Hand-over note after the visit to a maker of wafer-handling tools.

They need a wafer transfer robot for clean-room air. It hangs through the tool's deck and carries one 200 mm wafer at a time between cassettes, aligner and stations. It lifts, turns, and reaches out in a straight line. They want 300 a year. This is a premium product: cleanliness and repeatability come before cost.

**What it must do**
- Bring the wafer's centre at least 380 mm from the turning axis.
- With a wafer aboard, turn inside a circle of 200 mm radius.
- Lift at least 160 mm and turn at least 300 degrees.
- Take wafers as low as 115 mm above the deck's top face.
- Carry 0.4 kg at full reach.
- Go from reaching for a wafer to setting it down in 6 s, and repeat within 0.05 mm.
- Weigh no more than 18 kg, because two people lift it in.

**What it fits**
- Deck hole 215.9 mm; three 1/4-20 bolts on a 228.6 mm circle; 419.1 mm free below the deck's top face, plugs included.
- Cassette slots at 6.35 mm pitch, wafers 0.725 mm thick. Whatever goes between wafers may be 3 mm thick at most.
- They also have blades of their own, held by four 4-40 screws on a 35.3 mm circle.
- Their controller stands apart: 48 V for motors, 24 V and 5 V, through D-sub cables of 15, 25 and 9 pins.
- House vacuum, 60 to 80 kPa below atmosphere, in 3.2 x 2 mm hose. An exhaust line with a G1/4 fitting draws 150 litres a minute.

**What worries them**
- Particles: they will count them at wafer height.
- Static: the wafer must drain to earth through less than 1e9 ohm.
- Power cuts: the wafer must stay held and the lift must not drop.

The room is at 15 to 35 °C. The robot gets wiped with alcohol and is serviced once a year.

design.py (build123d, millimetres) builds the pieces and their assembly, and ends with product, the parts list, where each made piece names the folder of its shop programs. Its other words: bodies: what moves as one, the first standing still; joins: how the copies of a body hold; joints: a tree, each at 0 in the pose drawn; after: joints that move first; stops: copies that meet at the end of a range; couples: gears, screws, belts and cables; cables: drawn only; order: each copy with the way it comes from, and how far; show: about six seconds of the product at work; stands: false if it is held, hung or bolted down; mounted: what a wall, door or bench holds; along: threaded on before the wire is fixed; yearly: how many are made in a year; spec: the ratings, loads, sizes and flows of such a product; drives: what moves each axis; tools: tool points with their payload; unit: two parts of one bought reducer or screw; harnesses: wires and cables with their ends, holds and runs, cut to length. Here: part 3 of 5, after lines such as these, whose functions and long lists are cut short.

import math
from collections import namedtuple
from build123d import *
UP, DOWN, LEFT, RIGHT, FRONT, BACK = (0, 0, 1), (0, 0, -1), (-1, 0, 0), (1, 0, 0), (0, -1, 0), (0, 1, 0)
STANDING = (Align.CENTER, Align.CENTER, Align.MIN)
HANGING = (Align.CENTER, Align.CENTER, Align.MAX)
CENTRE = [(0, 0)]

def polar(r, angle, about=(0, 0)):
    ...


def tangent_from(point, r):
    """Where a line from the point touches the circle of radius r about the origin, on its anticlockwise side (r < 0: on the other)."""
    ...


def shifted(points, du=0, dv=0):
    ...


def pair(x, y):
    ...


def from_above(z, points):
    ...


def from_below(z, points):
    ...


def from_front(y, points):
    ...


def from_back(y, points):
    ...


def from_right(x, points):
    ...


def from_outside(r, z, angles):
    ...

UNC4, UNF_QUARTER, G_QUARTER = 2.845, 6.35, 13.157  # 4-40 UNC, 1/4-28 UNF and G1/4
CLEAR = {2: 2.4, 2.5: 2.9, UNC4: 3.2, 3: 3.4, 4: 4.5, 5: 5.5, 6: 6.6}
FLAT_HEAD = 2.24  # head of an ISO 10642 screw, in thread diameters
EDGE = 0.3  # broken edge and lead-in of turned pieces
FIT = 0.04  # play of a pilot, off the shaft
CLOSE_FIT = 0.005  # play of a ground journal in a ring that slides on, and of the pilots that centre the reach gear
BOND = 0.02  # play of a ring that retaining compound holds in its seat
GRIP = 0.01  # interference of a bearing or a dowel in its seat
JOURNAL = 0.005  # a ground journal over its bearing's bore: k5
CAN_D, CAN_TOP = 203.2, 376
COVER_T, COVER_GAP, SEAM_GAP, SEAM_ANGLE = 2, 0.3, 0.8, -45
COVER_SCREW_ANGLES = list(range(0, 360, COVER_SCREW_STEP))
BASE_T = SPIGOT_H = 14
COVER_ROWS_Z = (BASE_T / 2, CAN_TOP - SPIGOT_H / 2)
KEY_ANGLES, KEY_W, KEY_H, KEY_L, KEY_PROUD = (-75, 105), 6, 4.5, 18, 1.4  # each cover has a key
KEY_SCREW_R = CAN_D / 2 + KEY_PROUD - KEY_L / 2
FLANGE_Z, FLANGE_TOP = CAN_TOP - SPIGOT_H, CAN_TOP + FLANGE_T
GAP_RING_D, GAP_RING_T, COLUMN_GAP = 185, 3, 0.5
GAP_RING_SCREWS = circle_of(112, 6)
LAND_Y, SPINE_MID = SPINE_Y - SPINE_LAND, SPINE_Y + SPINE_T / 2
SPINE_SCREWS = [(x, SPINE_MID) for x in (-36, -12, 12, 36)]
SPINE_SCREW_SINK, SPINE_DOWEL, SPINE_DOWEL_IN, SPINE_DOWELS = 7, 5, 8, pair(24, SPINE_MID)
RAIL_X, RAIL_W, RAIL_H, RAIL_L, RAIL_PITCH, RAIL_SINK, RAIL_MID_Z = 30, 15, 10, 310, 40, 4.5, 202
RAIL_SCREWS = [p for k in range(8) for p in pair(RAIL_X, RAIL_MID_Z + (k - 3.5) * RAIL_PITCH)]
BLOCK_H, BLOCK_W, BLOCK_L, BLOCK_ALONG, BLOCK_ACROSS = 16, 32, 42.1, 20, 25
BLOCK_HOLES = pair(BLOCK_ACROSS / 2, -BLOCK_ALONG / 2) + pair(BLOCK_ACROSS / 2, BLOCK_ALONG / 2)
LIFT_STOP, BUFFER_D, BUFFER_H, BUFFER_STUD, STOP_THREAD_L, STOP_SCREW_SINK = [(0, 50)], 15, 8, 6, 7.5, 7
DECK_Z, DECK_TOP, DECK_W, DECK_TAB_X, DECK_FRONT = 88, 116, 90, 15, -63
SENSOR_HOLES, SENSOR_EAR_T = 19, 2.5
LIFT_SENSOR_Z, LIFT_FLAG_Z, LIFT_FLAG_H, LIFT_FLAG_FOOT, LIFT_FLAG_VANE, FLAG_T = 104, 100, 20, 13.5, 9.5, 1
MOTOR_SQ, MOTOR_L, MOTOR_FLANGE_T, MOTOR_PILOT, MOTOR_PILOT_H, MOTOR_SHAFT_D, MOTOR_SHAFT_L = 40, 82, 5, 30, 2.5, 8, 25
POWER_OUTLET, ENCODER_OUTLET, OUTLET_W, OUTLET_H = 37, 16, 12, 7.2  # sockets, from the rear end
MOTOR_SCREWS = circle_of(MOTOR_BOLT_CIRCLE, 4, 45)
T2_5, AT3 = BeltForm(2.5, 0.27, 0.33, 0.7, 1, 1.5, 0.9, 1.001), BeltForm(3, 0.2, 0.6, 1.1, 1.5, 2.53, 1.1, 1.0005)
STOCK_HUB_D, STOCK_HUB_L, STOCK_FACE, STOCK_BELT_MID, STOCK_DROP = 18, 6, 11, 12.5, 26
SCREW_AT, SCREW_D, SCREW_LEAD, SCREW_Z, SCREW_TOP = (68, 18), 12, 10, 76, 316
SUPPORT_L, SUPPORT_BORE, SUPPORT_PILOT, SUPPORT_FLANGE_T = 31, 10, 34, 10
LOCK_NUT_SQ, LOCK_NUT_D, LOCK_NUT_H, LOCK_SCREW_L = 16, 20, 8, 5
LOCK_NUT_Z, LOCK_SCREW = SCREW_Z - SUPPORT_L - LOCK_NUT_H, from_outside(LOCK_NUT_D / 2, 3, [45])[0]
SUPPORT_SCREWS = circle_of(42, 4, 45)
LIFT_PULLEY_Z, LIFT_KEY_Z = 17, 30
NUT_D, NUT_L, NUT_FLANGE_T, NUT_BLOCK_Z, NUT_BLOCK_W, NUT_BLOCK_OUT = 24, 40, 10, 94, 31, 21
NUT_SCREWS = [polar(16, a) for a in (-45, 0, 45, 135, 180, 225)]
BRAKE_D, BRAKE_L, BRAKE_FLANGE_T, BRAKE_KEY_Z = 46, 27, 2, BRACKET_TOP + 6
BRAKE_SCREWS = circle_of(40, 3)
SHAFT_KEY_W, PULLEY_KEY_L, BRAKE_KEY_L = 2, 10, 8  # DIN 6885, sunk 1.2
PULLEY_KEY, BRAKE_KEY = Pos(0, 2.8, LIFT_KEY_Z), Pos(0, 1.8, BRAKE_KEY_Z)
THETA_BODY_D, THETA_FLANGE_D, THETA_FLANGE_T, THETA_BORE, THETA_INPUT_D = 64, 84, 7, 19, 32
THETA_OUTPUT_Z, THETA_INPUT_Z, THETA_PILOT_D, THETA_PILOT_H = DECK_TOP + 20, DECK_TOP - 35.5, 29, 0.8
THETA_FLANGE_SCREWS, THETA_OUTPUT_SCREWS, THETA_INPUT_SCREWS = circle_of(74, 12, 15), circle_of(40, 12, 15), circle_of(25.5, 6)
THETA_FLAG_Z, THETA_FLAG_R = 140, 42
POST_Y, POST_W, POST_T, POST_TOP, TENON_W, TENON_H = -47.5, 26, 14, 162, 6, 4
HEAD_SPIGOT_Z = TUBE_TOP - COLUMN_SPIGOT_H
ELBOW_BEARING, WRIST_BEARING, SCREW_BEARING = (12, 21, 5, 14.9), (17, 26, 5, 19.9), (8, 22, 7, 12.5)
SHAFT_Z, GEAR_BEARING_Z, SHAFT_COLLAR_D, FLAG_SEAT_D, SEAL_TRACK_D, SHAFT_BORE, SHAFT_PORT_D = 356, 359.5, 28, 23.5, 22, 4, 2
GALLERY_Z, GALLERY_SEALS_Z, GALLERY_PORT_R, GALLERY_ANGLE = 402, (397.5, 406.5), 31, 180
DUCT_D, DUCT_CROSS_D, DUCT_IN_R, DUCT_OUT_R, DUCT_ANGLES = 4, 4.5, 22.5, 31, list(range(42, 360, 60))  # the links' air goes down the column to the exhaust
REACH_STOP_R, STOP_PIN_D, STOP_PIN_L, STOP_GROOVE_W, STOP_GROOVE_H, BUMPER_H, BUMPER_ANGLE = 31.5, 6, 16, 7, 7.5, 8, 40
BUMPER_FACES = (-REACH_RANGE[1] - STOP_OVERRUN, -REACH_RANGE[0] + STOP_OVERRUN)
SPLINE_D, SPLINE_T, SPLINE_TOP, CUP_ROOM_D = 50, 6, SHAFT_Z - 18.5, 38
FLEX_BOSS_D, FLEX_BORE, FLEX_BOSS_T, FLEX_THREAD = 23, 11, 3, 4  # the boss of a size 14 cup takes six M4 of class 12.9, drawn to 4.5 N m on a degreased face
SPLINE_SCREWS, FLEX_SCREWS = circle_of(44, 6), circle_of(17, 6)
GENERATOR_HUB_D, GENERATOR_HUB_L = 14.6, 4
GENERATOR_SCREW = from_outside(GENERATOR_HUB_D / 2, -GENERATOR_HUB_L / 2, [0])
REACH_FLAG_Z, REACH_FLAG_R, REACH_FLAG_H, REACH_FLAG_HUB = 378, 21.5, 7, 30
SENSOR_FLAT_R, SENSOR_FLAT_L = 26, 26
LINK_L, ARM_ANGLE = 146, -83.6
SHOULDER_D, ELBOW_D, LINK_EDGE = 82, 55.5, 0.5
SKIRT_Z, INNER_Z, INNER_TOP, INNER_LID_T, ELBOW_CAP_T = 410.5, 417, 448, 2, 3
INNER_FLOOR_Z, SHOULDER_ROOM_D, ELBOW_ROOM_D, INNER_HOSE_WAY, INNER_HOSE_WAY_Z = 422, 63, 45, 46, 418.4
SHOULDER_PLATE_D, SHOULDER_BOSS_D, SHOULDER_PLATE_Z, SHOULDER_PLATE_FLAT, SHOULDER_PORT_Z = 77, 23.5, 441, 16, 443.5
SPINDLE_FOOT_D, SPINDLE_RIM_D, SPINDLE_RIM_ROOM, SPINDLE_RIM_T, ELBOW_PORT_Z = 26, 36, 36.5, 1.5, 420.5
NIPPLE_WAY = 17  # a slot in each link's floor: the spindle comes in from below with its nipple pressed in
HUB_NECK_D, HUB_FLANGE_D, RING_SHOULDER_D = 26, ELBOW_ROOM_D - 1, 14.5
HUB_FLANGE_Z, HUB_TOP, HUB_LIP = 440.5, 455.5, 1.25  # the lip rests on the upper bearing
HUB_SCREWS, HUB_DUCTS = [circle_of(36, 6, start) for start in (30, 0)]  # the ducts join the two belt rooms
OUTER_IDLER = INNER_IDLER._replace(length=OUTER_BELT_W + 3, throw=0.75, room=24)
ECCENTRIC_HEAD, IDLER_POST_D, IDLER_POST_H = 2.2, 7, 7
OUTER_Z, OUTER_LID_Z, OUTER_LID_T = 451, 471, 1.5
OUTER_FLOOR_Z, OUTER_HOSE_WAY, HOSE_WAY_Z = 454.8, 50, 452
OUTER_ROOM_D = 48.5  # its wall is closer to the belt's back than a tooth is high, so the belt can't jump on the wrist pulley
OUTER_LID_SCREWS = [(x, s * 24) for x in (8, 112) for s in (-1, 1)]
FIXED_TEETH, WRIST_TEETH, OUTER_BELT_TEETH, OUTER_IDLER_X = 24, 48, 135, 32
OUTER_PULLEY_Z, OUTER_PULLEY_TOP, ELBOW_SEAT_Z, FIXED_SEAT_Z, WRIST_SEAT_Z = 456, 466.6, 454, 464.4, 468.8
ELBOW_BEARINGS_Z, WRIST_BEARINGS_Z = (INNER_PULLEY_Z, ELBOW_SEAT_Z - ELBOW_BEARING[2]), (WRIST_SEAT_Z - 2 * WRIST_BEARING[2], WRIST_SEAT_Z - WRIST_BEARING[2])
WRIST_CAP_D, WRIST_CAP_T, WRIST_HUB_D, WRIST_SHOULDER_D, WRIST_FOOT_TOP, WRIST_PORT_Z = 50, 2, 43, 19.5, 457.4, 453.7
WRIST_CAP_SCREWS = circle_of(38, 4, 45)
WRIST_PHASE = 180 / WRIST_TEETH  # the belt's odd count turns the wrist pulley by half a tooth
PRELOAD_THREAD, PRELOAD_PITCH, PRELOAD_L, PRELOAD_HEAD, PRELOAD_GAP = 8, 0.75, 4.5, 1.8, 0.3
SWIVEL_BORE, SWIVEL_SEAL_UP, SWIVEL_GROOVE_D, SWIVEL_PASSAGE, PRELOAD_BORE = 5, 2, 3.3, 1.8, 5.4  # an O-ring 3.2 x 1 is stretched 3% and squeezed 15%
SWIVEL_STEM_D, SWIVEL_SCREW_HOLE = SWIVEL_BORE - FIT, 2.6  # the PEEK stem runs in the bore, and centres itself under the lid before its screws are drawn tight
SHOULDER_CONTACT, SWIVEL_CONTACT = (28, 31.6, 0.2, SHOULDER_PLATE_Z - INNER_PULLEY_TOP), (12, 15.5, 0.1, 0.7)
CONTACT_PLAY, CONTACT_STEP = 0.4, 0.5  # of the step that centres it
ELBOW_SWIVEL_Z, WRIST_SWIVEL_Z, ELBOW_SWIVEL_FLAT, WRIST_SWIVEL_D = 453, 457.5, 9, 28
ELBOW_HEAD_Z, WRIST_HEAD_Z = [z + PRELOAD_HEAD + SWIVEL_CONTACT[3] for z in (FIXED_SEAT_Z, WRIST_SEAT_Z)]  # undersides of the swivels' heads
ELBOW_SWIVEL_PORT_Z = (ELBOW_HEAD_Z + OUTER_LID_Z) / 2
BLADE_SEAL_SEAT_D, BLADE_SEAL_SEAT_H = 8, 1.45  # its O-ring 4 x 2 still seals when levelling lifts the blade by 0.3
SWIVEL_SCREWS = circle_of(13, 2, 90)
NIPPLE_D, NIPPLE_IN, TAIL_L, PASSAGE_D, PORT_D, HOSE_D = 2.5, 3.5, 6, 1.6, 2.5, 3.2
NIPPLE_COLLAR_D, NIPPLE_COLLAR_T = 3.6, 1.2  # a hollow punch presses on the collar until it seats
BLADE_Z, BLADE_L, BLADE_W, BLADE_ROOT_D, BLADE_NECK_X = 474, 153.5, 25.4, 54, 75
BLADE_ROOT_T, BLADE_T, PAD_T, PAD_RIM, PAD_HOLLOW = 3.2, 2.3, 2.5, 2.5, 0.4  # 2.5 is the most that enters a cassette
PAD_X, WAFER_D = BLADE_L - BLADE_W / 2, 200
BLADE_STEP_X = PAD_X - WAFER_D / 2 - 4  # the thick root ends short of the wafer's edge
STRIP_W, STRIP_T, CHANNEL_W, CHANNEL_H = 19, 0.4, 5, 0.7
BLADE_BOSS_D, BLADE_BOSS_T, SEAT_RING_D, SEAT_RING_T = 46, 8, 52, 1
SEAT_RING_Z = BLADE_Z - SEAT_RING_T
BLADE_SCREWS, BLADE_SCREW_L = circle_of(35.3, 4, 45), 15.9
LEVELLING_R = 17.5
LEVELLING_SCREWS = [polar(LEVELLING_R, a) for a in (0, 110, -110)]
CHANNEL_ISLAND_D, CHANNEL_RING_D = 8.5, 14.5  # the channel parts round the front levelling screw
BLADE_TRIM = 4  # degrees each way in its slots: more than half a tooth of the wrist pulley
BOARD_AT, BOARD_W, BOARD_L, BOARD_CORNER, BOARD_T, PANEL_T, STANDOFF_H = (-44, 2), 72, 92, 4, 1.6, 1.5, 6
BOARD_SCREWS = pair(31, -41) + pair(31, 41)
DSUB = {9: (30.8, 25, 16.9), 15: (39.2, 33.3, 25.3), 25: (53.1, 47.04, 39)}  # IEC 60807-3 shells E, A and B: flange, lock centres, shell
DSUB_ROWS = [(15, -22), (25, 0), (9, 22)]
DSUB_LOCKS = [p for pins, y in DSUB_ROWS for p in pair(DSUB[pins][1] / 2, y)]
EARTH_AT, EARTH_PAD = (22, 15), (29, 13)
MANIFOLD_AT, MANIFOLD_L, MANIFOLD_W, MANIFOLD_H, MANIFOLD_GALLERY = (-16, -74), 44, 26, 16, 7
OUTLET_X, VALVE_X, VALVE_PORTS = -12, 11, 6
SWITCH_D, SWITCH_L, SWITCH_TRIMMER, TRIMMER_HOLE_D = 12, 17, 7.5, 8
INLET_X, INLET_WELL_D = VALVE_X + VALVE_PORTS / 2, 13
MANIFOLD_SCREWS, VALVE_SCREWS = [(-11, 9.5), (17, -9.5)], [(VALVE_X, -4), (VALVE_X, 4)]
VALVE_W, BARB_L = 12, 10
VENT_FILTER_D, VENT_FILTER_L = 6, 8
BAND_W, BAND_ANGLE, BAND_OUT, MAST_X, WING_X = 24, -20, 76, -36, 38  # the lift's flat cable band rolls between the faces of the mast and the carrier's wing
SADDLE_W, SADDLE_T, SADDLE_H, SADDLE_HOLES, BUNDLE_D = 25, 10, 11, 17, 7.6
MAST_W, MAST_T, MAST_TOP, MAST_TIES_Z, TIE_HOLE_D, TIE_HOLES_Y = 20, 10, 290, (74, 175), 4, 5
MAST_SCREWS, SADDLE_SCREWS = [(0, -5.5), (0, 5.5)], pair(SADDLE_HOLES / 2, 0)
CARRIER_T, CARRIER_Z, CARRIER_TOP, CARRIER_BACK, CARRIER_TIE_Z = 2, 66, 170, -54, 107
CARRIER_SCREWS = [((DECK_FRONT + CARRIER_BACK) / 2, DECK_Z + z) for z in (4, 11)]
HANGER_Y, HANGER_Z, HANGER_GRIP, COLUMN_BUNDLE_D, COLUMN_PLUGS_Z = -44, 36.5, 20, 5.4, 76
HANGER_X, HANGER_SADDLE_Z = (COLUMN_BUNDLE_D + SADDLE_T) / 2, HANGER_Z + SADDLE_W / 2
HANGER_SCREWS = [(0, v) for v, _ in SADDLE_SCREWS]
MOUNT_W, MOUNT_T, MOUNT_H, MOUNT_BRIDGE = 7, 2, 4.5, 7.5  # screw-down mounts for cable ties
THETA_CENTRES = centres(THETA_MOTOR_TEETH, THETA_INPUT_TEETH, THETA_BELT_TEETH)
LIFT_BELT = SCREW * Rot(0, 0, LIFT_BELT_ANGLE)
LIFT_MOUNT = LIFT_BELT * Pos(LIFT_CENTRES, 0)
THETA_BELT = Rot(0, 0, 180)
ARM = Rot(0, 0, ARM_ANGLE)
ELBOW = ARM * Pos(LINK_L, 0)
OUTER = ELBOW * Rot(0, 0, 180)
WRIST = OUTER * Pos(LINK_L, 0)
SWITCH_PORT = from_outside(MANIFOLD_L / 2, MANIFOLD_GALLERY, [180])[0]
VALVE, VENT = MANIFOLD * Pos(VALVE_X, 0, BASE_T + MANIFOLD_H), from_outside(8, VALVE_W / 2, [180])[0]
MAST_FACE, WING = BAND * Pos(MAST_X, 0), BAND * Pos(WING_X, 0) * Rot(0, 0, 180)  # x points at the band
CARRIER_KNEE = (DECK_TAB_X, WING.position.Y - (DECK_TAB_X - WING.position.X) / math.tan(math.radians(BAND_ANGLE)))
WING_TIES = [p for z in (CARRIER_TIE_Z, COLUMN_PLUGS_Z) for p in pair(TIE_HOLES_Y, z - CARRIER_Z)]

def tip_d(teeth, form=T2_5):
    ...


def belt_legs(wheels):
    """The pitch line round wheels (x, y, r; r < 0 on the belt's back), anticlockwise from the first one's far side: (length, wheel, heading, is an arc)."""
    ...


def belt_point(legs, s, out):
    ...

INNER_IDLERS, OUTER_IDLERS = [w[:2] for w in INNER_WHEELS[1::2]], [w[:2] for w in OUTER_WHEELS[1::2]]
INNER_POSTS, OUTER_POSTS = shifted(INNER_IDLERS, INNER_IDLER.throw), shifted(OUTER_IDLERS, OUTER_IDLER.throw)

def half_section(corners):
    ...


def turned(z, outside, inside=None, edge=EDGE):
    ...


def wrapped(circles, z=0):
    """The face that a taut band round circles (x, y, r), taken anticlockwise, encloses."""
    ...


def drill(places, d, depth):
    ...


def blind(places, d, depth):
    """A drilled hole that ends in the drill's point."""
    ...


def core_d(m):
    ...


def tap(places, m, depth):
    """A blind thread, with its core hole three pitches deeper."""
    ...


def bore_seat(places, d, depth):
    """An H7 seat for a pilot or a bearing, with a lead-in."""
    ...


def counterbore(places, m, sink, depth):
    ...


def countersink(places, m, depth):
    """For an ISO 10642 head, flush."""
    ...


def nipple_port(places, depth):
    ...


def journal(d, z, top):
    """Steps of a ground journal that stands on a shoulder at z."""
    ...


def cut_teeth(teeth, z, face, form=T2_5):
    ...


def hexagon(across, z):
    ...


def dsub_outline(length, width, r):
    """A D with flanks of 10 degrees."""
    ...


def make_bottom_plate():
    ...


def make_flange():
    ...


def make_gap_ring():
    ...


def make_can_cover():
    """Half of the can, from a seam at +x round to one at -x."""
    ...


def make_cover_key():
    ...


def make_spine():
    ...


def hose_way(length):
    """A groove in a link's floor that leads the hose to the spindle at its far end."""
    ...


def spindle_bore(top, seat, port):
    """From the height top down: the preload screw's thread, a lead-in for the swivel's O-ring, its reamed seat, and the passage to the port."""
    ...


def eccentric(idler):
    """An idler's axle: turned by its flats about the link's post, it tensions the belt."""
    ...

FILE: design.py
def make_outer_eccentric():
    return eccentric(OUTER_IDLER)


def outer_room():
    """It leaves a boss for each of the lid's screws."""
    with BuildSketch(mode=Mode.PRIVATE) as room:
        add(wrapped([(0, 0, OUTER_ROOM_D / 2), (LINK_L, 0, OUTER_ROOM_D / 2)]))
        with Locations(*OUTER_LID_SCREWS):
            Circle(3, mode=Mode.SUBTRACT)
        fillet([v for v in room.vertices() if 1 < v.X < LINK_L - 1 and abs(v.Y) > OUTER_ROOM_D / 2 - 0.01], 3.5)
    return room.sketch


def make_outer_link():
    z, floor, height = OUTER_Z, OUTER_FLOOR_Z - OUTER_Z, OUTER_LID_Z - OUTER_Z
    with BuildPart() as link:
        extrude(wrapped([(0, 0, ELBOW_D / 2), (LINK_L, 0, ELBOW_D / 2)]), height, dir=UP)
        chamfer(link.edges().group_by(Axis.Z)[0] + link.edges().group_by(Axis.Z)[-1], LINK_EDGE)
        with BuildSketch(Plane.XY.offset(floor)):
            add(outer_room())
            with Locations(*OUTER_POSTS):
                Circle(OUTER_IDLER.room / 2)
        extrude(amount=height - floor, mode=Mode.SUBTRACT)
        with Locations(*from_above(floor, OUTER_POSTS)):
            Cylinder((IDLER_POST_D - FIT) / 2, IDLER_POST_H, align=STANDING)
        extrude(Pos(0, 0, HOSE_WAY_Z - z) * hose_way(OUTER_HOSE_WAY), OUTER_FLOOR_Z - HOSE_WAY_Z, dir=UP, mode=Mode.SUBTRACT)
        bore_seat(from_below(0, CENTRE), HUB_NECK_D, floor)
        bore_seat(from_below(0, [(LINK_L, 0)]), SPINDLE_FOOT_D, floor)
        extrude(hose_way(NIPPLE_WAY), floor, dir=UP, mode=Mode.SUBTRACT)
        countersink(from_above(floor, HUB_SCREWS), 2.5, floor)
        drill(from_above(floor, HUB_DUCTS), DUCT_D, floor)
        drill(from_below(0, shifted(WRIST_CAP_SCREWS, LINK_L)), 2.5, floor)
        tap(from_above(floor + IDLER_POST_H, OUTER_POSTS), 3, IDLER_POST_H)
        tap(from_above(height, OUTER_LID_SCREWS), 2, 5.2)
    return link.part


def make_outer_lid():
    with BuildPart() as lid:
        extrude(wrapped([(x, 0, ELBOW_D / 2 - LINK_EDGE) for x in (0, LINK_L)]), OUTER_LID_T, dir=UP)
        drill(from_above(OUTER_LID_T, [(LINK_L, 0)]), WRIST_HUB_D + 1, OUTER_LID_T)
        drill(from_above(OUTER_LID_T, SWIVEL_SCREWS), SWIVEL_SCREW_HOLE, OUTER_LID_T)
        countersink(from_above(OUTER_LID_T, OUTER_LID_SCREWS), 2, OUTER_LID_T)
    return lid.part


def swivel_stem(z, top):
    """Steps of a stem that turns in a spindle's bore, with the groove of its O-ring and the step that centres its contact washer."""
    return [(SWIVEL_STEM_D, z + SWIVEL_SEAL_UP - 0.7), (SWIVEL_GROOVE_D, z + SWIVEL_SEAL_UP + 0.7), (SWIVEL_STEM_D, top - CONTACT_STEP), (SWIVEL_CONTACT[0] - CONTACT_PLAY, top)]


def make_elbow_swivel():
    z = ELBOW_SWIVEL_Z
    with BuildPart() as swivel:
        revolve(turned(z, swivel_stem(z, ELBOW_HEAD_Z) + [(20, OUTER_LID_Z)]))
        blind(from_below(0, CENTRE), SWIVEL_PASSAGE, ELBOW_SWIVEL_PORT_Z + 0.4 - z)
        with Locations((ELBOW_SWIVEL_FLAT, 0)):
            Box(5, 20, OUTER_LID_Z - z, align=(Align.MIN, Align.CENTER, Align.MIN), mode=Mode.SUBTRACT)
        nipple_port(from_outside(ELBOW_SWIVEL_FLAT, ELBOW_SWIVEL_PORT_Z - z, [0]), ELBOW_SWIVEL_FLAT)
        drill(from_above(OUTER_LID_Z - z, SWIVEL_SCREWS), 2, OUTER_LID_Z - ELBOW_HEAD_Z)
    return swivel.part


def make_wrist_spindle():
    z, shoulder, top = OUTER_Z - WRIST_CAP_T, WRIST_BEARINGS_Z[0], WRIST_SEAT_Z - PRELOAD_GAP
    with BuildPart() as spindle:
        revolve(turned(z, [(WRIST_CAP_D, OUTER_Z), (SPINDLE_FOOT_D - FIT / 2, WRIST_FOOT_TOP), (WRIST_SHOULDER_D, shoulder), *journal(WRIST_BEARING[0] - CLOSE_FIT, shoulder, top)]))
        spindle_bore(top - z, WRIST_SWIVEL_Z - z, WRIST_PORT_Z - z)
        countersink(from_below(0, WRIST_CAP_SCREWS), 2.5, WRIST_CAP_T)
        nipple_port(from_outside(SPINDLE_FOOT_D / 2, WRIST_PORT_Z - z, [180]), SPINDLE_FOOT_D / 2)
    return spindle.part


def make_wrist_pulley():
    z, seat = OUTER_PULLEY_Z, WRIST_BEARING[1]
    with BuildPart() as pulley:
        revolve(turned(z, [(tip_d(WRIST_TEETH, AT3), OUTER_PULLEY_TOP), (WRIST_HUB_D, SEAT_RING_Z)],
                       [(SPINDLE_FOOT_D + 2, WRIST_FOOT_TOP + 0.6), (seat + BOND, WRIST_SEAT_Z), (seat - 2 * HUB_LIP, WRIST_HEAD_Z), (WRIST_SWIVEL_D, SEAT_RING_Z)]))
        cut_teeth(WRIST_TEETH, 0, OUTER_PULLEY_TOP - z, AT3)
        tap([Rot(0, 0, -WRIST_PHASE) * p for p in from_above(SEAT_RING_Z - z, BLADE_SCREWS)], UNC4, 8)
    return pulley.part


def make_seat_ring():
    """The hard seat of the levelling screws; it reaches over the lid, and makes the wrist's gap a labyrinth."""
    with BuildPart() as ring:
        with BuildSketch():
            Circle(SEAT_RING_D / 2)
            Circle(WRIST_SWIVEL_D / 2 + 0.15, mode=Mode.SUBTRACT)
        extrude(amount=SEAT_RING_T)
        drill(from_above(SEAT_RING_T, BLADE_SCREWS), CLEAR[UNC4], SEAT_RING_T)
    return ring.part


def make_wrist_swivel():
    z = WRIST_SWIVEL_Z
    with BuildPart() as swivel:
        revolve(turned(z, swivel_stem(z, WRIST_HEAD_Z) + [(WRIST_SWIVEL_D - FIT, BLADE_Z)]))
        drill(from_above(BLADE_Z - z, CENTRE), BLADE_SEAL_SEAT_D, BLADE_SEAL_SEAT_H)
        drill(from_below(0, CENTRE), SWIVEL_PASSAGE, BLADE_Z - z)
    return swivel.part


def strip_outline(play):
    with BuildSketch(mode=Mode.PRIVATE) as outline:
        with Locations((PAD_X / 2, 0)):
            RectangleRounded(PAD_X + STRIP_W + 2 * play, STRIP_W + 2 * play, 3 + play)
    return outline.sketch


def channel_legs():
    with BuildSketch(mode=Mode.PRIVATE) as legs:
        for start, end in ((0, LEVELLING_R - CHANNEL_RING_D / 2), (LEVELLING_R + CHANNEL_RING_D / 2, PAD_X)):
            with Locations(((start + end) / 2, 0)):
                SlotCenterToCenter(end - start, CHANNEL_W)
    return legs.sketch


def make_blade():
    neck = (BLADE_NECK_X, BLADE_W / 2)
    half = [tangent_from(neck, BLADE_ROOT_D / 2), neck, (BLADE_L, BLADE_W / 2)]
    corners = [(x, -y) for x, y in half] + half[::-1]
    with BuildPart() as blade:
        with BuildSketch() as outline:
            with BuildLine():
                Polyline(*corners)
                ThreePointArc(corners[-1], (-BLADE_ROOT_D / 2, 0), corners[0])
            make_face()
            fillet(outline.vertices().group_by(Axis.X)[-1], 1.5)
        extrude(amount=BLADE_ROOT_T)
        Cylinder(BLADE_BOSS_D / 2, BLADE_BOSS_T, align=STANDING)
        chamfer(blade.edges().group_by(Axis.Z)[-1], LINK_EDGE)
        for end, thickness in ((BLADE_L, PAD_T), (BLADE_L - BLADE_W, BLADE_T)):  # only the pad touches the wafer
            with Locations((BLADE_STEP_X, 0, thickness)):
                Box(end - BLADE_STEP_X, BLADE_ROOT_D, BLADE_ROOT_T, align=(Align.MIN, Align.CENTER, Align.MIN), mode=Mode.SUBTRACT)
        with BuildSketch(Plane.XY.offset(PAD_T)):
            with Locations((PAD_X, 0)):
                RectangleRounded(BLADE_W - 2 * PAD_RIM, BLADE_W - 2 * PAD_RIM, 3.5)
        extrude(amount=-PAD_HOLLOW, mode=Mode.SUBTRACT)
        extrude(strip_outline(0.15), STRIP_T, mode=Mode.SUBTRACT)
        with BuildSketch():
            add(channel_legs())
            with Locations(LEVELLING_SCREWS[0]):
                Circle(CHANNEL_RING_D / 2)
                Circle(CHANNEL_ISLAND_D / 2, mode=Mode.SUBTRACT)
        extrude(amount=STRIP_T + CHANNEL_H, mode=Mode.SUBTRACT)
        drill(from_above(PAD_T, [(PAD_X, 0)]), PORT_D, PAD_T)
        with BuildSketch():
            for place in BLADE_SCREWS:
                SlotArc(Edge.make_three_point_arc(*[Vector(place).rotate(Axis.Z, k * BLADE_TRIM) for k in (-1, 0, 1)]), CLEAR[UNC4])
        extrude(amount=BLADE_BOSS_T, mode=Mode.SUBTRACT)
        drill(from_above(BLADE_BOSS_T, LEVELLING_SCREWS), 4, BLADE_BOSS_T)
    return blade.part


def make_channel_strip():
    with BuildPart() as strip:
        extrude(strip_outline(0), STRIP_T)
        drill(from_above(STRIP_T, CENTRE), PORT_D, STRIP_T)
        drill(from_above(STRIP_T, LEVELLING_SCREWS[:1]), CLEAR[4], STRIP_T)
    return strip.part


# ---------------------------------------------------------------- electrics and vacuum
def make_connector_panel():
    with BuildPart() as panel:
        with BuildSketch():
            RectangleRounded(BOARD_W, BOARD_L, BOARD_CORNER)
        extrude(amount=PANEL_T)
        extrude([Pos(0, y) * dsub_outline(DSUB[pins][2] + 2.4, 11, 3) for pins, y in DSUB_ROWS], PANEL_T, dir=UP, mode=Mode.SUBTRACT)
        drill(from_above(PANEL_T, DSUB_LOCKS), CLEAR[UNC4], PANEL_T)
        drill(from_above(PANEL_T, BOARD_SCREWS), CLEAR[3], PANEL_T)
    return panel.part


def make_interface_board():
    with BuildPart() as board:
        with BuildSketch():
            RectangleRounded(BOARD_W, BOARD_L, BOARD_CORNER)
        extrude(amount=BOARD_T)
        drill(from_above(BOARD_T, BOARD_SCREWS + DSUB_LOCKS), 3.2, BOARD_T)
        drill(from_above(BOARD_T, [EARTH_PAD]), 1.25, BOARD_T)
    return board.part


def make_manifold():
    work_x = VALVE_X - VALVE_PORTS / 2
    with BuildPart() as manifold:
        Box(MANIFOLD_L, MANIFOLD_W, MANIFOLD_H, align=STANDING)
        tap(from_above(MANIFOLD_H, [(OUTLET_X, 0)]) + from_below(0, [(INLET_X, 0)]) + [SWITCH_PORT], 5, 5.2)
        blind([SWITCH_PORT], core_d(5), MANIFOLD_L / 2 + work_x + 1)  # the gallery, which the switch closes
        blind(from_above(MANIFOLD_H, [(work_x, 0), (INLET_X, 0)]), PASSAGE_D, MANIFOLD_H - MANIFOLD_GALLERY)
        tap(from_above(MANIFOLD_H, VALVE_SCREWS), 2, 4.8)
        drill(from_above(MANIFOLD_H, MANIFOLD_SCREWS), CLEAR[3], MANIFOLD_H)
    return manifold.part


def make_cable_mast():
    """Backs the cable band's still leg over the whole stroke; a cable tie goes through each pair of holes."""
    with BuildPart() as mast:
        Box(MAST_T, MAST_W, MAST_TOP - BASE_T, align=STANDING)
        tap(from_below(0, MAST_SCREWS), 4, 10.5)
        drill(from_right(MAST_T / 2, [p for z in MAST_TIES_Z for p in pair(TIE_HOLES_Y, z - BASE_T)]), TIE_HOLE_D, MAST_T)
    return mast.part


def make_cable_carrier():
    """Screwed to the deck's flank, its wing backs the cable band's moving leg and carries the column's plugs; drawn about the column's axis."""
    tips = [tuple((WING * Pos(x, BAND_W / 2)).position)[:2] for x in (0, -CARRIER_T)]
    outer_knee = (DECK_TAB_X + CARRIER_T, CARRIER_KNEE[1] + CARRIER_T * math.tan(math.radians(BAND_ANGLE / 2)))
    with BuildPart() as carrier:
        with BuildSketch() as section:
            Polygon((DECK_TAB_X, CARRIER_BACK), CARRIER_KNEE, *tips, outer_knee, (DECK_TAB_X + CARRIER_T, CARRIER_BACK), align=None)
            for knee, r in ((CARRIER_KNEE, CARRIER_T), (outer_knee, 2 * CARRIER_T)):
                fillet(section.vertices().sort_by_distance(knee)[0], r)
        extrude(amount=CARRIER_TOP - CARRIER_Z)
        drill(from_right(DECK_TAB_X + CARRIER_T, shifted(CARRIER_SCREWS, 0, -CARRIER_Z)), CLEAR[3], CARRIER_T)
        drill([WING * p for p in from_right(0, WING_TIES)], TIE_HOLE_D, CARRIER_T)
    return carrier.part


def make_cable_hanger():
    with BuildPart() as hanger:
        Box(SADDLE_T, SADDLE_W, DECK_Z - HANGER_Z, align=STANDING)
        counterbore(from_below(0, HANGER_SCREWS), 3, DECK_Z - HANGER_Z - HANGER_GRIP, DECK_Z - HANGER_Z)
        drill(from_right(SADDLE_T / 2, shifted(HANGER_SCREWS, 0, SADDLE_W / 2)), 3, SADDLE_T)
    return hanger.part


def make_hanger_saddle():
    with BuildPart() as saddle:
        with BuildSketch(Plane.XZ):
            Rectangle(SADDLE_W, SADDLE_H, align=(Align.CENTER, Align.MIN))
            SlotOverall(2 * COLUMN_BUNDLE_D, COLUMN_BUNDLE_D, rotation=90, mode=Mode.SUBTRACT)
        extrude(amount=SADDLE_T / 2, both=True)
        drill(from_below(0, SADDLE_SCREWS), CLEAR[3], SADDLE_H)
    return saddle.part


# ---------------------------------------------------------------- standard parts
CAP_HEAD = {2: (3.8, 1.5), 2.5: (4.5, 2), UNC4: (4.65, 2.38), 3: (5.5, 2.5), 4: (7, 3), 5: (8.5, 4), 6: (10, 5)}  # diameter, key
FLAT_KEY, SET_KEY = {2: 1.3, 2.5: 1.5, 3: 2}, {3: 1.5, 4: 2, UNF_QUARTER: 3.175}
RACE_H, RING_GAP = 0.6, 0.05  # a ball bearing's groove, and the gap between its two halves


def cap_screw(m, length):
    r, key = CAP_HEAD[m][0] / 2, CAP_HEAD[m][1]
    with BuildPart() as screw:
        revolve(half_section([(0, -length), (0.38 * m, -length), (m / 2, 0.12 * m - length), (m / 2, 0), (r, 0), (r, 0.9 * m), (r - 0.09 * m, m), (0, m)]))
        extrude(hexagon(key, m), 0.55 * m, dir=DOWN, mode=Mode.SUBTRACT)
    return screw.part

def flat_screw(m, length):
    with BuildPart() as screw:
        revolve(half_section([(0, -length), (0.4 * m, -length), (m / 2, 0.1 * m - length), (m / 2, -0.62 * m), (FLAT_HEAD * m / 2, 0), (0, 0)]))
        extrude(hexagon(FLAT_KEY[m], 0), 0.44 * m, dir=DOWN, mode=Mode.SUBTRACT)
    return screw.part


def low_screw(m, length):
    with BuildPart() as screw:
        revolve(half_section([(0, -length), (0.38 * m, -length), (m / 2, 0.12 * m - length), (m / 2, 0), (m, 0), (m, m / 4), (0, m / 4)]))
        extrude(hexagon(FLAT_KEY[m], m / 4), m / 2, dir=DOWN, mode=Mode.SUBTRACT)
    return screw.part


def set_screw(m, length):
    with BuildPart() as screw:
        revolve(half_section([(0, -length), (0.38 * m, -length), (m / 2, 0.12 * m - length), (m / 2, 0), (0, 0)]))
        extrude(hexagon(SET_KEY[m], 0), 0.39 * min(length, 2 * m), dir=DOWN, mode=Mode.SUBTRACT)
    return screw.part


def make_lift_buffer():
    with BuildPart() as buffer:
        revolve(Pos(0, 0, -BUFFER_STUD) * turned(-BUFFER_STUD, [(4, 0), (BUFFER_D, BUFFER_H)]))
    return buffer.part


def dowel(d, length):
    with BuildPart() as pin:
        revolve(turned(0, [(d, length)], edge=d / 10))
    return pin.part


def plain_ring(bore, outside, width, edge=0):
    with BuildPart() as ring:
        revolve(turned(0, [(outside, width)], [(bore, width)], edge))
    return ring.part


def raceway(size, gap):
    """The inner ring's outside, upward, with the groove in which the balls run."""
    _, _, width, shoulder = size
    r = shoulder / 2 + gap
    return [(r, 0), (r, width / 2 - 2 * RACE_H), (r - RACE_H, width / 2), (r, width / 2 + 2 * RACE_H), (r, width)]


def inner_ring(size):
    r, width = size[0] / 2, size[2]
    with BuildPart() as ring:
        revolve(half_section(raceway(size, 0) + [(r + EDGE, width), (r, width - EDGE), (r, EDGE), (r + EDGE, 0)]))
    return ring.part


def outer_ring(size):
    """With its balls and shields."""
    r, width = size[1] / 2, size[2]
    with BuildPart() as ring:
        revolve(half_section(raceway(size, RING_GAP) + [(r - EDGE, width), (r, width - EDGE), (r, EDGE), (r - EDGE, 0)]))
    return ring.part


def o_ring(bore, cord):
    with BuildPart() as ring:
        Torus((bore + cord) / 2, cord / 2)
    return ring.part


def wave_washer(bore, outside, thickness, height):
    swing = (height - thickness) / 2
    rims = [Edge.make_spline([(*polar(d / 2, a), swing + swing * math.cos(math.radians(3 * a))) for a in range(0, 360, 10)], periodic=True) for d in (bore, outside)]
    with BuildPart() as washer:
        extrude(Face.make_surface_from_curves(*rims), thickness, dir=UP)
    return washer.part


def parallel_key(width, length):
    with BuildPart() as key:
        with BuildSketch(Plane.XZ):
            SlotOverall(length, width, rotation=90)
        extrude(amount=-width)
    return key.part


def hex_part(across, height, m, stud, socket):
    """A standoff or a connector's screw lock."""
    with BuildPart() as part:
        extrude(hexagon(across, 0), height, dir=UP)
        Cylinder(m / 2, stud, align=HANGING)
        drill(from_above(height, CENTRE), m, socket)
    return part.part


def make_circlip():
    with BuildPart() as clip:
        with BuildSketch():
            with Locations((0.3, 0)):
                Circle(5)
            with Locations((-5, 2.1), (-5, -2.1)):
                Circle(1.5)
                Circle(0.6, mode=Mode.SUBTRACT)
            Circle(3.8, mode=Mode.SUBTRACT)
            Rectangle(8, 1, align=(Align.MAX, Align.CENTER), mode=Mode.SUBTRACT)
        extrude(amount=0.8)
    return clip.part


# ---------------------------------------------------------------- bought units
def rail_section(play):
    w, n, h = RAIL_W / 2 + play, 6.3 + play, RAIL_H
    half = [(w, -play), (w, 0.45 * h), (n, 0.58 * h), (n, 0.68 * h), (w, 0.8 * h), (w, 0.95 * h + play), (w - 0.05 * h, h + play)]
    return Face(Wire.make_polygon([(x, -y) for x, y in half] + [(-x, -y) for x, y in half[::-1]]))


def grease_nipple(across):
    with BuildPart(mode=Mode.PRIVATE) as nipple:
        extrude(hexagon(across, 0), 0.4 * across, dir=UP)
        revolve(turned(0, [(0.55 * across, 0.7 * across), (0.75 * across, 1.1 * across)], [(0.2 * across, 1.1 * across)]))
    return nipple.part


def make_rail():
    with BuildPart() as rail:
        extrude(rail_section(0), RAIL_L / 2, both=True)
        counterbore(from_front(-RAIL_H, shifted(RAIL_SCREWS[::2], RAIL_X, -RAIL_MID_Z)), 3, RAIL_SINK, RAIL_H)
    return rail.part


def make_rail_block():
    with BuildPart() as block:
        with Locations((0, -4)):
            Box(BLOCK_W, BLOCK_H - 4, 26.7, align=(Align.CENTER, Align.MAX, Align.CENTER))
            Box(BLOCK_W - 1, BLOCK_H - 4.6, BLOCK_L, align=(Align.CENTER, Align.MAX, Align.CENTER))  # end caps with their wipers
        add(Pos(0, 3 - BLOCK_H, BLOCK_L / 2) * grease_nipple(4))
        extrude(rail_section(0.15), BLOCK_L, both=True, mode=Mode.SUBTRACT)
        drill(from_front(-BLOCK_H, BLOCK_HOLES), 3, 4)
    return block.part


def make_ball_screw():
    z, groove = LIFT_PULLEY_Z, SCREW_TOP + SCREW_BEARING[2]
    keys = [Pos(0, 0, -z) * place * parallel_key(SHAFT_KEY_W, length) for place, length in ((PULLEY_KEY, PULLEY_KEY_L), (BRAKE_KEY, BRAKE_KEY_L))]
    with BuildPart() as screw:
        revolve(turned(z, [(8, LOCK_NUT_Z - 1), (SUPPORT_BORE, SCREW_Z), (SCREW_D, SCREW_TOP), (SCREW_BEARING[0] + JOURNAL, groove), (7.6, groove + 0.9), (8, groove + 3), (6, BRAKE_KEY_Z + 6)], edge=0.2))
        add(keys, mode=Mode.SUBTRACT)
    return screw.part


def make_ball_nut():
    with BuildPart() as nut:
        Cylinder(20, NUT_FLANGE_T, align=HANGING)
        Box(30, 40, NUT_FLANGE_T, align=HANGING, mode=Mode.INTERSECT)
        revolve(turned(0, [(NUT_D, NUT_L - NUT_FLANGE_T)], edge=0))
        add(from_outside(19.5, -NUT_FLANGE_T / 2, [67.5])[0] * grease_nipple(7))
        drill(from_above(0, NUT_SCREWS), CLEAR[4], NUT_FLANGE_T)
        Hole(SCREW_D / 2 + 0.2)
    return nut.part


def make_support_housing():
    with BuildPart() as housing:
        Cylinder(26, SUPPORT_FLANGE_T, align=HANGING)
        Box(42, 42, SUPPORT_FLANGE_T, align=HANGING, mode=Mode.INTERSECT)
        Cylinder(SUPPORT_PILOT / 2, 17, align=STANDING)
        drill(from_above(0, SUPPORT_SCREWS), CLEAR[4], SUPPORT_FLANGE_T)
        Hole(8.55)
    return housing.part


def make_lock_nut():
    with BuildPart() as nut:
        revolve(turned(0, [(LOCK_NUT_D, LOCK_NUT_H - 2), (LOCK_NUT_SQ - 1, LOCK_NUT_H)], [(SUPPORT_BORE, LOCK_NUT_H)]))
        Box(LOCK_NUT_SQ, LOCK_NUT_SQ, LOCK_NUT_H, align=STANDING, mode=Mode.INTERSECT)
        drill([LOCK_SCREW], 3, LOCK_NUT_D / 2)
    return nut.part


def make_brake_body():
    with BuildPart() as brake:
        revolve(turned(0, [(BRAKE_D, BRAKE_FLANGE_T)], [(14, BRAKE_FLANGE_T)]))  # friction flange
        with Locations(*BRAKE_SCREWS):
            Cylinder(2.95, 10, align=STANDING)  # spacers
        revolve(Pos(0, 0, 6.2) * turned(6.2, [(BRAKE_D - 1, 8.6), (BRAKE_D, BRAKE_L)], [(14, BRAKE_L)]))  # armature and coil
        drill(from_above(BRAKE_L, BRAKE_SCREWS), 3.2, BRAKE_L)
    return brake.part


def make_brake_rotor():
    with BuildPart() as rotor:
        revolve(turned(0, [(33, 3.7), (10.5, 8)], [(6, 8)]))
        Box(SHAFT_KEY_W, 4, 8, align=(Align.CENTER, Align.MIN, Align.MIN), mode=Mode.SUBTRACT)
    return rotor.part


def servo_case(length):
    encoder_l = 10.8
    with BuildPart() as case:
        Box(MOTOR_SQ, MOTOR_SQ, length - encoder_l, align=HANGING)
        chamfer(case.edges().filter_by(Axis.Z), 2.4)
        drill(from_above(-MOTOR_FLANGE_T, MOTOR_SCREWS), 9, length)
        with Locations((0, 0, encoder_l - length)):
            Cylinder(18, encoder_l, align=HANGING)
        Cylinder(MOTOR_PILOT / 2, MOTOR_PILOT_H, align=STANDING)
        drill(from_above(0, MOTOR_SCREWS), CLEAR[4], MOTOR_FLANGE_T)
        with Locations((0, MOTOR_SQ / 2, POWER_OUTLET - length), (0, MOTOR_SQ / 2, ENCODER_OUTLET - length)):
            Box(OUTLET_W, OUTLET_W, OUTLET_H)
        drill(from_above(MOTOR_PILOT_H, CENTRE), MOTOR_SHAFT_D + 0.2, length - 14)
    return case.part


def servo_shaft(length):
    z = 20.5 - length
    with BuildPart() as shaft:
        revolve(Pos(0, 0, z) * turned(z, [(MOTOR_SHAFT_D, MOTOR_SHAFT_L)]))
        with Locations((0, MOTOR_SHAFT_D / 2 + 1.2, 14.5)):
            Box(3, 3, 15, align=(Align.CENTER, Align.MAX, Align.CENTER))  # key
        drill(from_above(MOTOR_SHAFT_L, CENTRE), 3, 6)
    return shaft.part


def stock_pulley(teeth, key=3, keyway=1.4):
    top, flange = STOCK_HUB_L + STOCK_FACE + 2, round(tip_d(teeth) + 4)
    with BuildPart() as pulley:
        revolve(turned(0, [(STOCK_HUB_D, STOCK_HUB_L), (flange, STOCK_HUB_L + 1), (tip_d(teeth), top - 1), (flange, top)], [(MOTOR_SHAFT_D, top)], edge=0))
        cut_teeth(teeth, STOCK_HUB_L + 1, STOCK_FACE)
        Box(key, MOTOR_SHAFT_D / 2 + keyway, top, align=(Align.CENTER, Align.MIN, Align.MIN), mode=Mode.SUBTRACT)
        drill(from_outside(STOCK_HUB_D / 2, STOCK_HUB_L / 2, [0]), 3, STOCK_HUB_D / 2)
    return pulley.part


def timing_belt(wheels, teeth, width, form=T2_5):
    legs = belt_legs(wheels)
    pitch, s, back = sum(leg[0] for leg in legs) / teeth, 0, []
    tooth = [(-form.root / 2, 0), (-form.tip / 2, form.high), (form.tip / 2, form.high), (form.root / 2, 0)]
    for length, _, _, is_arc in legs:
        a, b, c = [belt_point(legs, s + k * length / 2, form.back) for k in range(3)]
        back.append(Edge.make_three_point_arc(a, b, c) if is_arc else Edge.make_line(a, c))
        s += length
    inside = Wire.make_polygon([belt_point(legs, k * pitch + u, -form.land - h) for k in range(teeth) for u, h in tooth])
    with BuildPart() as belt:
        extrude(Face(Wire(back), [inside]).moved(Pos(0, 0, -width / 2)), width, dir=UP)
    return belt.part


def idler_wheel(idler):
    with BuildPart() as wheel:
        revolve(Pos(0, 0, 0.4) * turned(0.4, [(idler.d + 2, 1), (idler.d, idler.length - 1), (idler.d + 2, idler.length - 0.4)], [(idler.sleeve + 0.1, idler.length - 0.4)], edge=0))
    return wheel.part


def idler_sleeve(idler):
    return plain_ring(idler.bore, idler.sleeve, idler.length)


def make_theta_reducer_housing():
    top = THETA_OUTPUT_Z - DECK_TOP - 1
    with BuildPart() as housing:
        revolve(Pos(0, 0, -28.5) * turned(-28.5, [(THETA_BODY_D, 0), (THETA_FLANGE_D, THETA_FLANGE_T), (THETA_BODY_D, top)], [(24.9, 2), (54.9, top)], edge=0.6))
        drill(from_above(THETA_FLANGE_T, THETA_FLANGE_SCREWS), 3.5, THETA_FLANGE_T)
    return housing.part


def make_theta_reducer_output():
    top = THETA_OUTPUT_Z - DECK_TOP
    with BuildPart() as output:
        revolve(Pos(0, 0, 2.3) * turned(2.3, [(54, top)], [(24.9, top - 1), (THETA_PILOT_D, top)], edge=0.2))
        drill(from_above(top, THETA_OUTPUT_SCREWS), 3, 4.5)
    return output.part


def make_theta_reducer_input():
    z, top = THETA_INPUT_Z - DECK_TOP, THETA_OUTPUT_Z - DECK_TOP + 1
    with BuildPart() as shaft:
        revolve(Pos(0, 0, z) * turned(z, [(THETA_INPUT_D, -28.9), (24, top)], [(THETA_BORE, top)]))
        drill(from_below(z, THETA_INPUT_SCREWS), 3, 4.5)
    return shaft.part


def make_circular_spline():
    with BuildPart() as ring:
        revolve(turned(0, [(SPLINE_D, SPLINE_T)], [(35.63, SPLINE_T)]))
        drill(from_above(SPLINE_T, SPLINE_SCREWS), 3.5, SPLINE_T)
    return ring.part


def make_flexspline():
    top = SHAFT_Z - SPLINE_TOP + SPLINE_T
    with BuildPart() as cup:
        revolve(half_section([(17, 0), (17.66, 0), (17.66, SPLINE_T), (17.45, SPLINE_T + 0.4), (17.45, top - 1.7), (16, top - 0.2), (11.5, top - 0.2), (11.5, top), (5.5, top),
                              (5.5, top - FLEX_BOSS_T), (11.5, top - FLEX_BOSS_T), (11.5, top - 0.65), (15.75, top - 0.65), (17, top - 1.9)]))
        drill(from_above(top, FLEX_SCREWS), CLEAR[FLEX_THREAD], FLEX_BOSS_T)
    return cup.part


def make_wave_generator():
    with BuildPart() as plug:
        revolve(Pos(0, 0, -GENERATOR_HUB_L) * turned(-GENERATOR_HUB_L, [(GENERATOR_HUB_D, 0.3), (33.8, SPLINE_T)], [(MOTOR_SHAFT_D, SPLINE_T)]))
        revolve(half_section([(13.6, 0), (15.6, 0), (15.6, 3), (13.6, 3)]), mode=Mode.SUBTRACT)  # between the races of its thin bearing
        Box(3, MOTOR_SHAFT_D / 2 + 1.4, 3 * SPLINE_T, align=(Align.CENTER, Align.MIN, Align.CENTER), mode=Mode.SUBTRACT)
        drill(GENERATOR_SCREW, 3, 7)
    return plug.part


def make_home_sensor():
    """Its slot, 3.1 wide, opens toward +z."""
    with BuildPart() as sensor:
        with BuildSketch():
            SlotOverall(24.5, 6.3)
        extrude(amount=SENSOR_EAR_T)
        Box(12.7, 6.3, 10.8, align=STANDING)
        with Locations((0, 0, 3)):
            Box(3.1, 7, 8, align=STANDING, mode=Mode.SUBTRACT)
        drill(from_above(SENSOR_EAR_T, pair(SENSOR_HOLES / 2, 0)), CLEAR[2.5], SENSOR_EAR_T)
    return sensor.part


def dsub(pins):
    flange, locks, shell = DSUB[pins]
    with BuildPart() as socket:
        with BuildSketch():
            RectangleRounded(flange, 12.5, 1)
        extrude(amount=0.8)
        extrude(dsub_outline(shell + 2, 10.6, 2.5), STANDOFF_H, dir=UP)
        with Locations(*pair(locks / 2, 0)):
            Cylinder(2.4, STANDOFF_H, align=STANDING)
        extrude(dsub_outline(shell + 0.8, 9.2, 2.9), 6, dir=DOWN)
        extrude(dsub_outline(shell, 8.4, 2.5), 6, dir=DOWN, mode=Mode.SUBTRACT)
        with Locations(*[((k - (pins - 1) / 2) * 2.77 / 2, 1.42 * (-1) ** k) for k in range(pins)]):
            Cylinder(0.5, 5, align=HANGING)
        drill(from_below(0, pair(locks / 2, 0)), UNC4, STANDOFF_H - 1)
    return socket.part


def make_valve():
    with BuildPart() as valve:
        Box(16, VALVE_W, VALVE_W, align=STANDING)
        with Locations((16, 0, 0.5)):
            Box(16, VALVE_W - 1, VALVE_W - 1, align=STANDING)  # coil
        drill(from_below(0, pair(VALVE_PORTS / 2, 0)), PASSAGE_D, 4)
        drill([VENT], 3, 3.5)  # only while the coil is on does air enter the line here, to release the wafer
        drill(from_below(0, shifted(VALVE_SCREWS, -VALVE_X)), 2.2, VALVE_W)
    return valve.part


def make_vent_filter():
    with BuildPart() as vent:
        revolve(Pos(0, 0, -2.5) * turned(-2.5, [(3, 1), (VENT_FILTER_D - 1, VENT_FILTER_L)]))
        extrude(hexagon(VENT_FILTER_D, 0), 2, dir=UP)
        drill(from_below(-2.5, CENTRE), PASSAGE_D, VENT_FILTER_L)
    return vent.part


def make_vacuum_switch():
    with BuildPart() as switch:
        revolve(Pos(0, 0, -4) * turned(-4, [(5, 4), (SWITCH_D, SWITCH_L)], [(PASSAGE_D, 2), (0, SWITCH_L)]))
        extrude(hexagon(10, 0), 4.5, dir=UP)
        trimmer = from_outside(SWITCH_D / 2, SWITCH_TRIMMER, [0])
        drill(trimmer, 4, 1)
        with Locations(*trimmer):
            Box(0.6, 3, 1.8, align=HANGING, mode=Mode.SUBTRACT)
    return switch.part


def make_tie_mount():
    with BuildPart() as mount:
        with Locations((0, MOUNT_BRIDGE / 2)):
            Box(MOUNT_W, MOUNT_BRIDGE + MOUNT_W, MOUNT_T, align=STANDING)
        with Locations((0, MOUNT_BRIDGE)):
            Box(MOUNT_W, MOUNT_W, MOUNT_H, align=STANDING)
        with Locations((0, MOUNT_BRIDGE, MOUNT_H / 2)):
            Box(MOUNT_W, 3.4, 1.8, mode=Mode.SUBTRACT)
        countersink(from_above(MOUNT_T, CENTRE), 2.5, MOUNT_T)
    return mount.part


def barb_tail(z):
    return [(1.05, z), (1.05, z + TAIL_L - 2.5), (1.25, z + TAIL_L - 2.5), (0.9, z + TAIL_L), (0.7, z + TAIL_L)]


def make_hose_nipple():
    r, collar = NIPPLE_D / 2 + GRIP, NIPPLE_COLLAR_D / 2
    with BuildPart() as nipple:
        revolve(half_section([(0.7, -NIPPLE_IN), (r - 0.1, -NIPPLE_IN), (r, 0.4 - NIPPLE_IN), (r, 0), (collar, 0), (collar, NIPPLE_COLLAR_T), *barb_tail(NIPPLE_COLLAR_T)]))
    return nipple.part


def make_barb_fitting():
    with BuildPart() as fitting:
        extrude(hexagon(7, 0), BARB_L - TAIL_L, dir=UP)
        drill(from_below(0, CENTRE), 3, BARB_L)
        revolve(half_section([(0.7, -4), (2.5, -4), (2.5, BARB_L - TAIL_L), *barb_tail(BARB_L - TAIL_L)]))
    return fitting.part


# ---------------------------------------------------------------- assembly
def at(z):
    return Pos(0, 0, z)


LIFT_SENSOR = from_front(LAND_Y, [(0, LIFT_SENSOR_Z)])[0]
THETA_SENSOR = from_back(POST_Y, [(0, THETA_FLAG_Z + FLAG_T / 2)])[0] * Rot(0, 0, 90)
REACH_SENSOR = ARM * Pos(SENSOR_FLAT_R + SENSOR_EAR_T, 0, REACH_FLAG_Z + FLAG_T / 2) * Rot(0, -90, 0)
LIFT_MOTOR_PULLEY, LIFT_SCREW_PULLEY = LIFT_MOUNT * at(LIFT_PULLEY_Z), LIFT_BELT * at(LIFT_PULLEY_Z)
THETA_MOTOR_PULLEY = THETA_BELT * Pos(THETA_CENTRES, 0, DECK_Z - STOCK_DROP)
SPLINE = ARM * at(SPLINE_TOP - SPLINE_T)
HANGER_SADDLE = Pos(COLUMN_BUNDLE_D / 2, HANGER_Y, HANGER_SADDLE_Z) * Rot(0, -90, 0)
NIPPLES = [ARM * from_below(HEAD_SPIGOT_Z, [polar(GALLERY_PORT_R, GALLERY_ANGLE)])[0],
           ARM * from_outside(SHOULDER_PLATE_FLAT, SHOULDER_PORT_Z, [0])[0], ELBOW * from_outside(SPINDLE_FOOT_D / 2, ELBOW_PORT_Z, [180])[0],
           OUTER * from_outside(ELBOW_SWIVEL_FLAT, ELBOW_SWIVEL_PORT_Z, [0])[0], WRIST * from_outside(SPINDLE_FOOT_D / 2, WRIST_PORT_Z, [180])[0]]
BUMPERS = [ARM * at(SKIRT_Z + STOP_GROOVE_H) * Rot(0, 0, a) * way_up for a, way_up in zip(BUMPER_FACES, (Rot(180, 0, 0), at(-BUMPER_H)))]
ELBOW_BEARINGS = [ELBOW * at(z) for z in ELBOW_BEARINGS_Z]
WRIST_BEARINGS = [WRIST * at(z) for z in WRIST_BEARINGS_Z]
INNER_AXLES = [ARM * p for p in from_above(INNER_FLOOR_Z, INNER_IDLERS)]
OUTER_AXLES = [OUTER * p for p in from_above(OUTER_FLOOR_Z, OUTER_IDLERS)]


def placed(piece, places, frame=Pos()):
    return [frame * place * piece for place in places]


if __name__ == "__main__":
    motor_case, motor_shaft = servo_case(MOTOR_L), servo_shaft(MOTOR_L)
    sensor_ears = from_above(SENSOR_EAR_T, pair(SENSOR_HOLES / 2, 0))
    assembly = Compound(children=[
        Pos() * make_bottom_plate(),  # Bottom plate-1
        at(BASE_T) * make_spine(),  # Spine-1
        at(FLANGE_Z) * make_flange(),  # Flange-1
        at(FLANGE_TOP) * make_gap_ring(),  # Gap ring-1
        *placed(make_can_cover(), [Rot(0, 0, SEAM_ANGLE), Rot(0, 0, SEAM_ANGLE + 180)]),  # Can cover
        *placed(flat_screw(2.5, 8), [p for z in COVER_ROWS_Z for p in from_outside(CAN_D / 2, z, COVER_SCREW_ANGLES)]),  # Cover screw
        *placed(make_cover_key(), [Rot(0, 0, a) * Pos(KEY_SCREW_R, 0) for a in KEY_ANGLES]),  # Cover key
        *placed(flat_screw(2, 8), from_below(0, [polar(KEY_SCREW_R, a) for a in KEY_ANGLES])),  # Cover key screw
        *placed(cap_screw(6, 20), from_below(SPINE_SCREW_SINK, SPINE_SCREWS)),  # Lower spine screw
        *placed(cap_screw(6, 30), from_above(FLANGE_TOP - SPINE_SCREW_SINK, SPINE_SCREWS)),  # Upper spine screw
        *placed(dowel(SPINE_DOWEL, 2 * SPINE_DOWEL_IN), [p for z in (BASE_T, FLANGE_Z) for p in from_above(z - SPINE_DOWEL_IN, SPINE_DOWELS)]),  # Spine dowel
        *placed(flat_screw(3, 8), from_above(FLANGE_TOP + GAP_RING_T, GAP_RING_SCREWS)),  # Gap ring screw
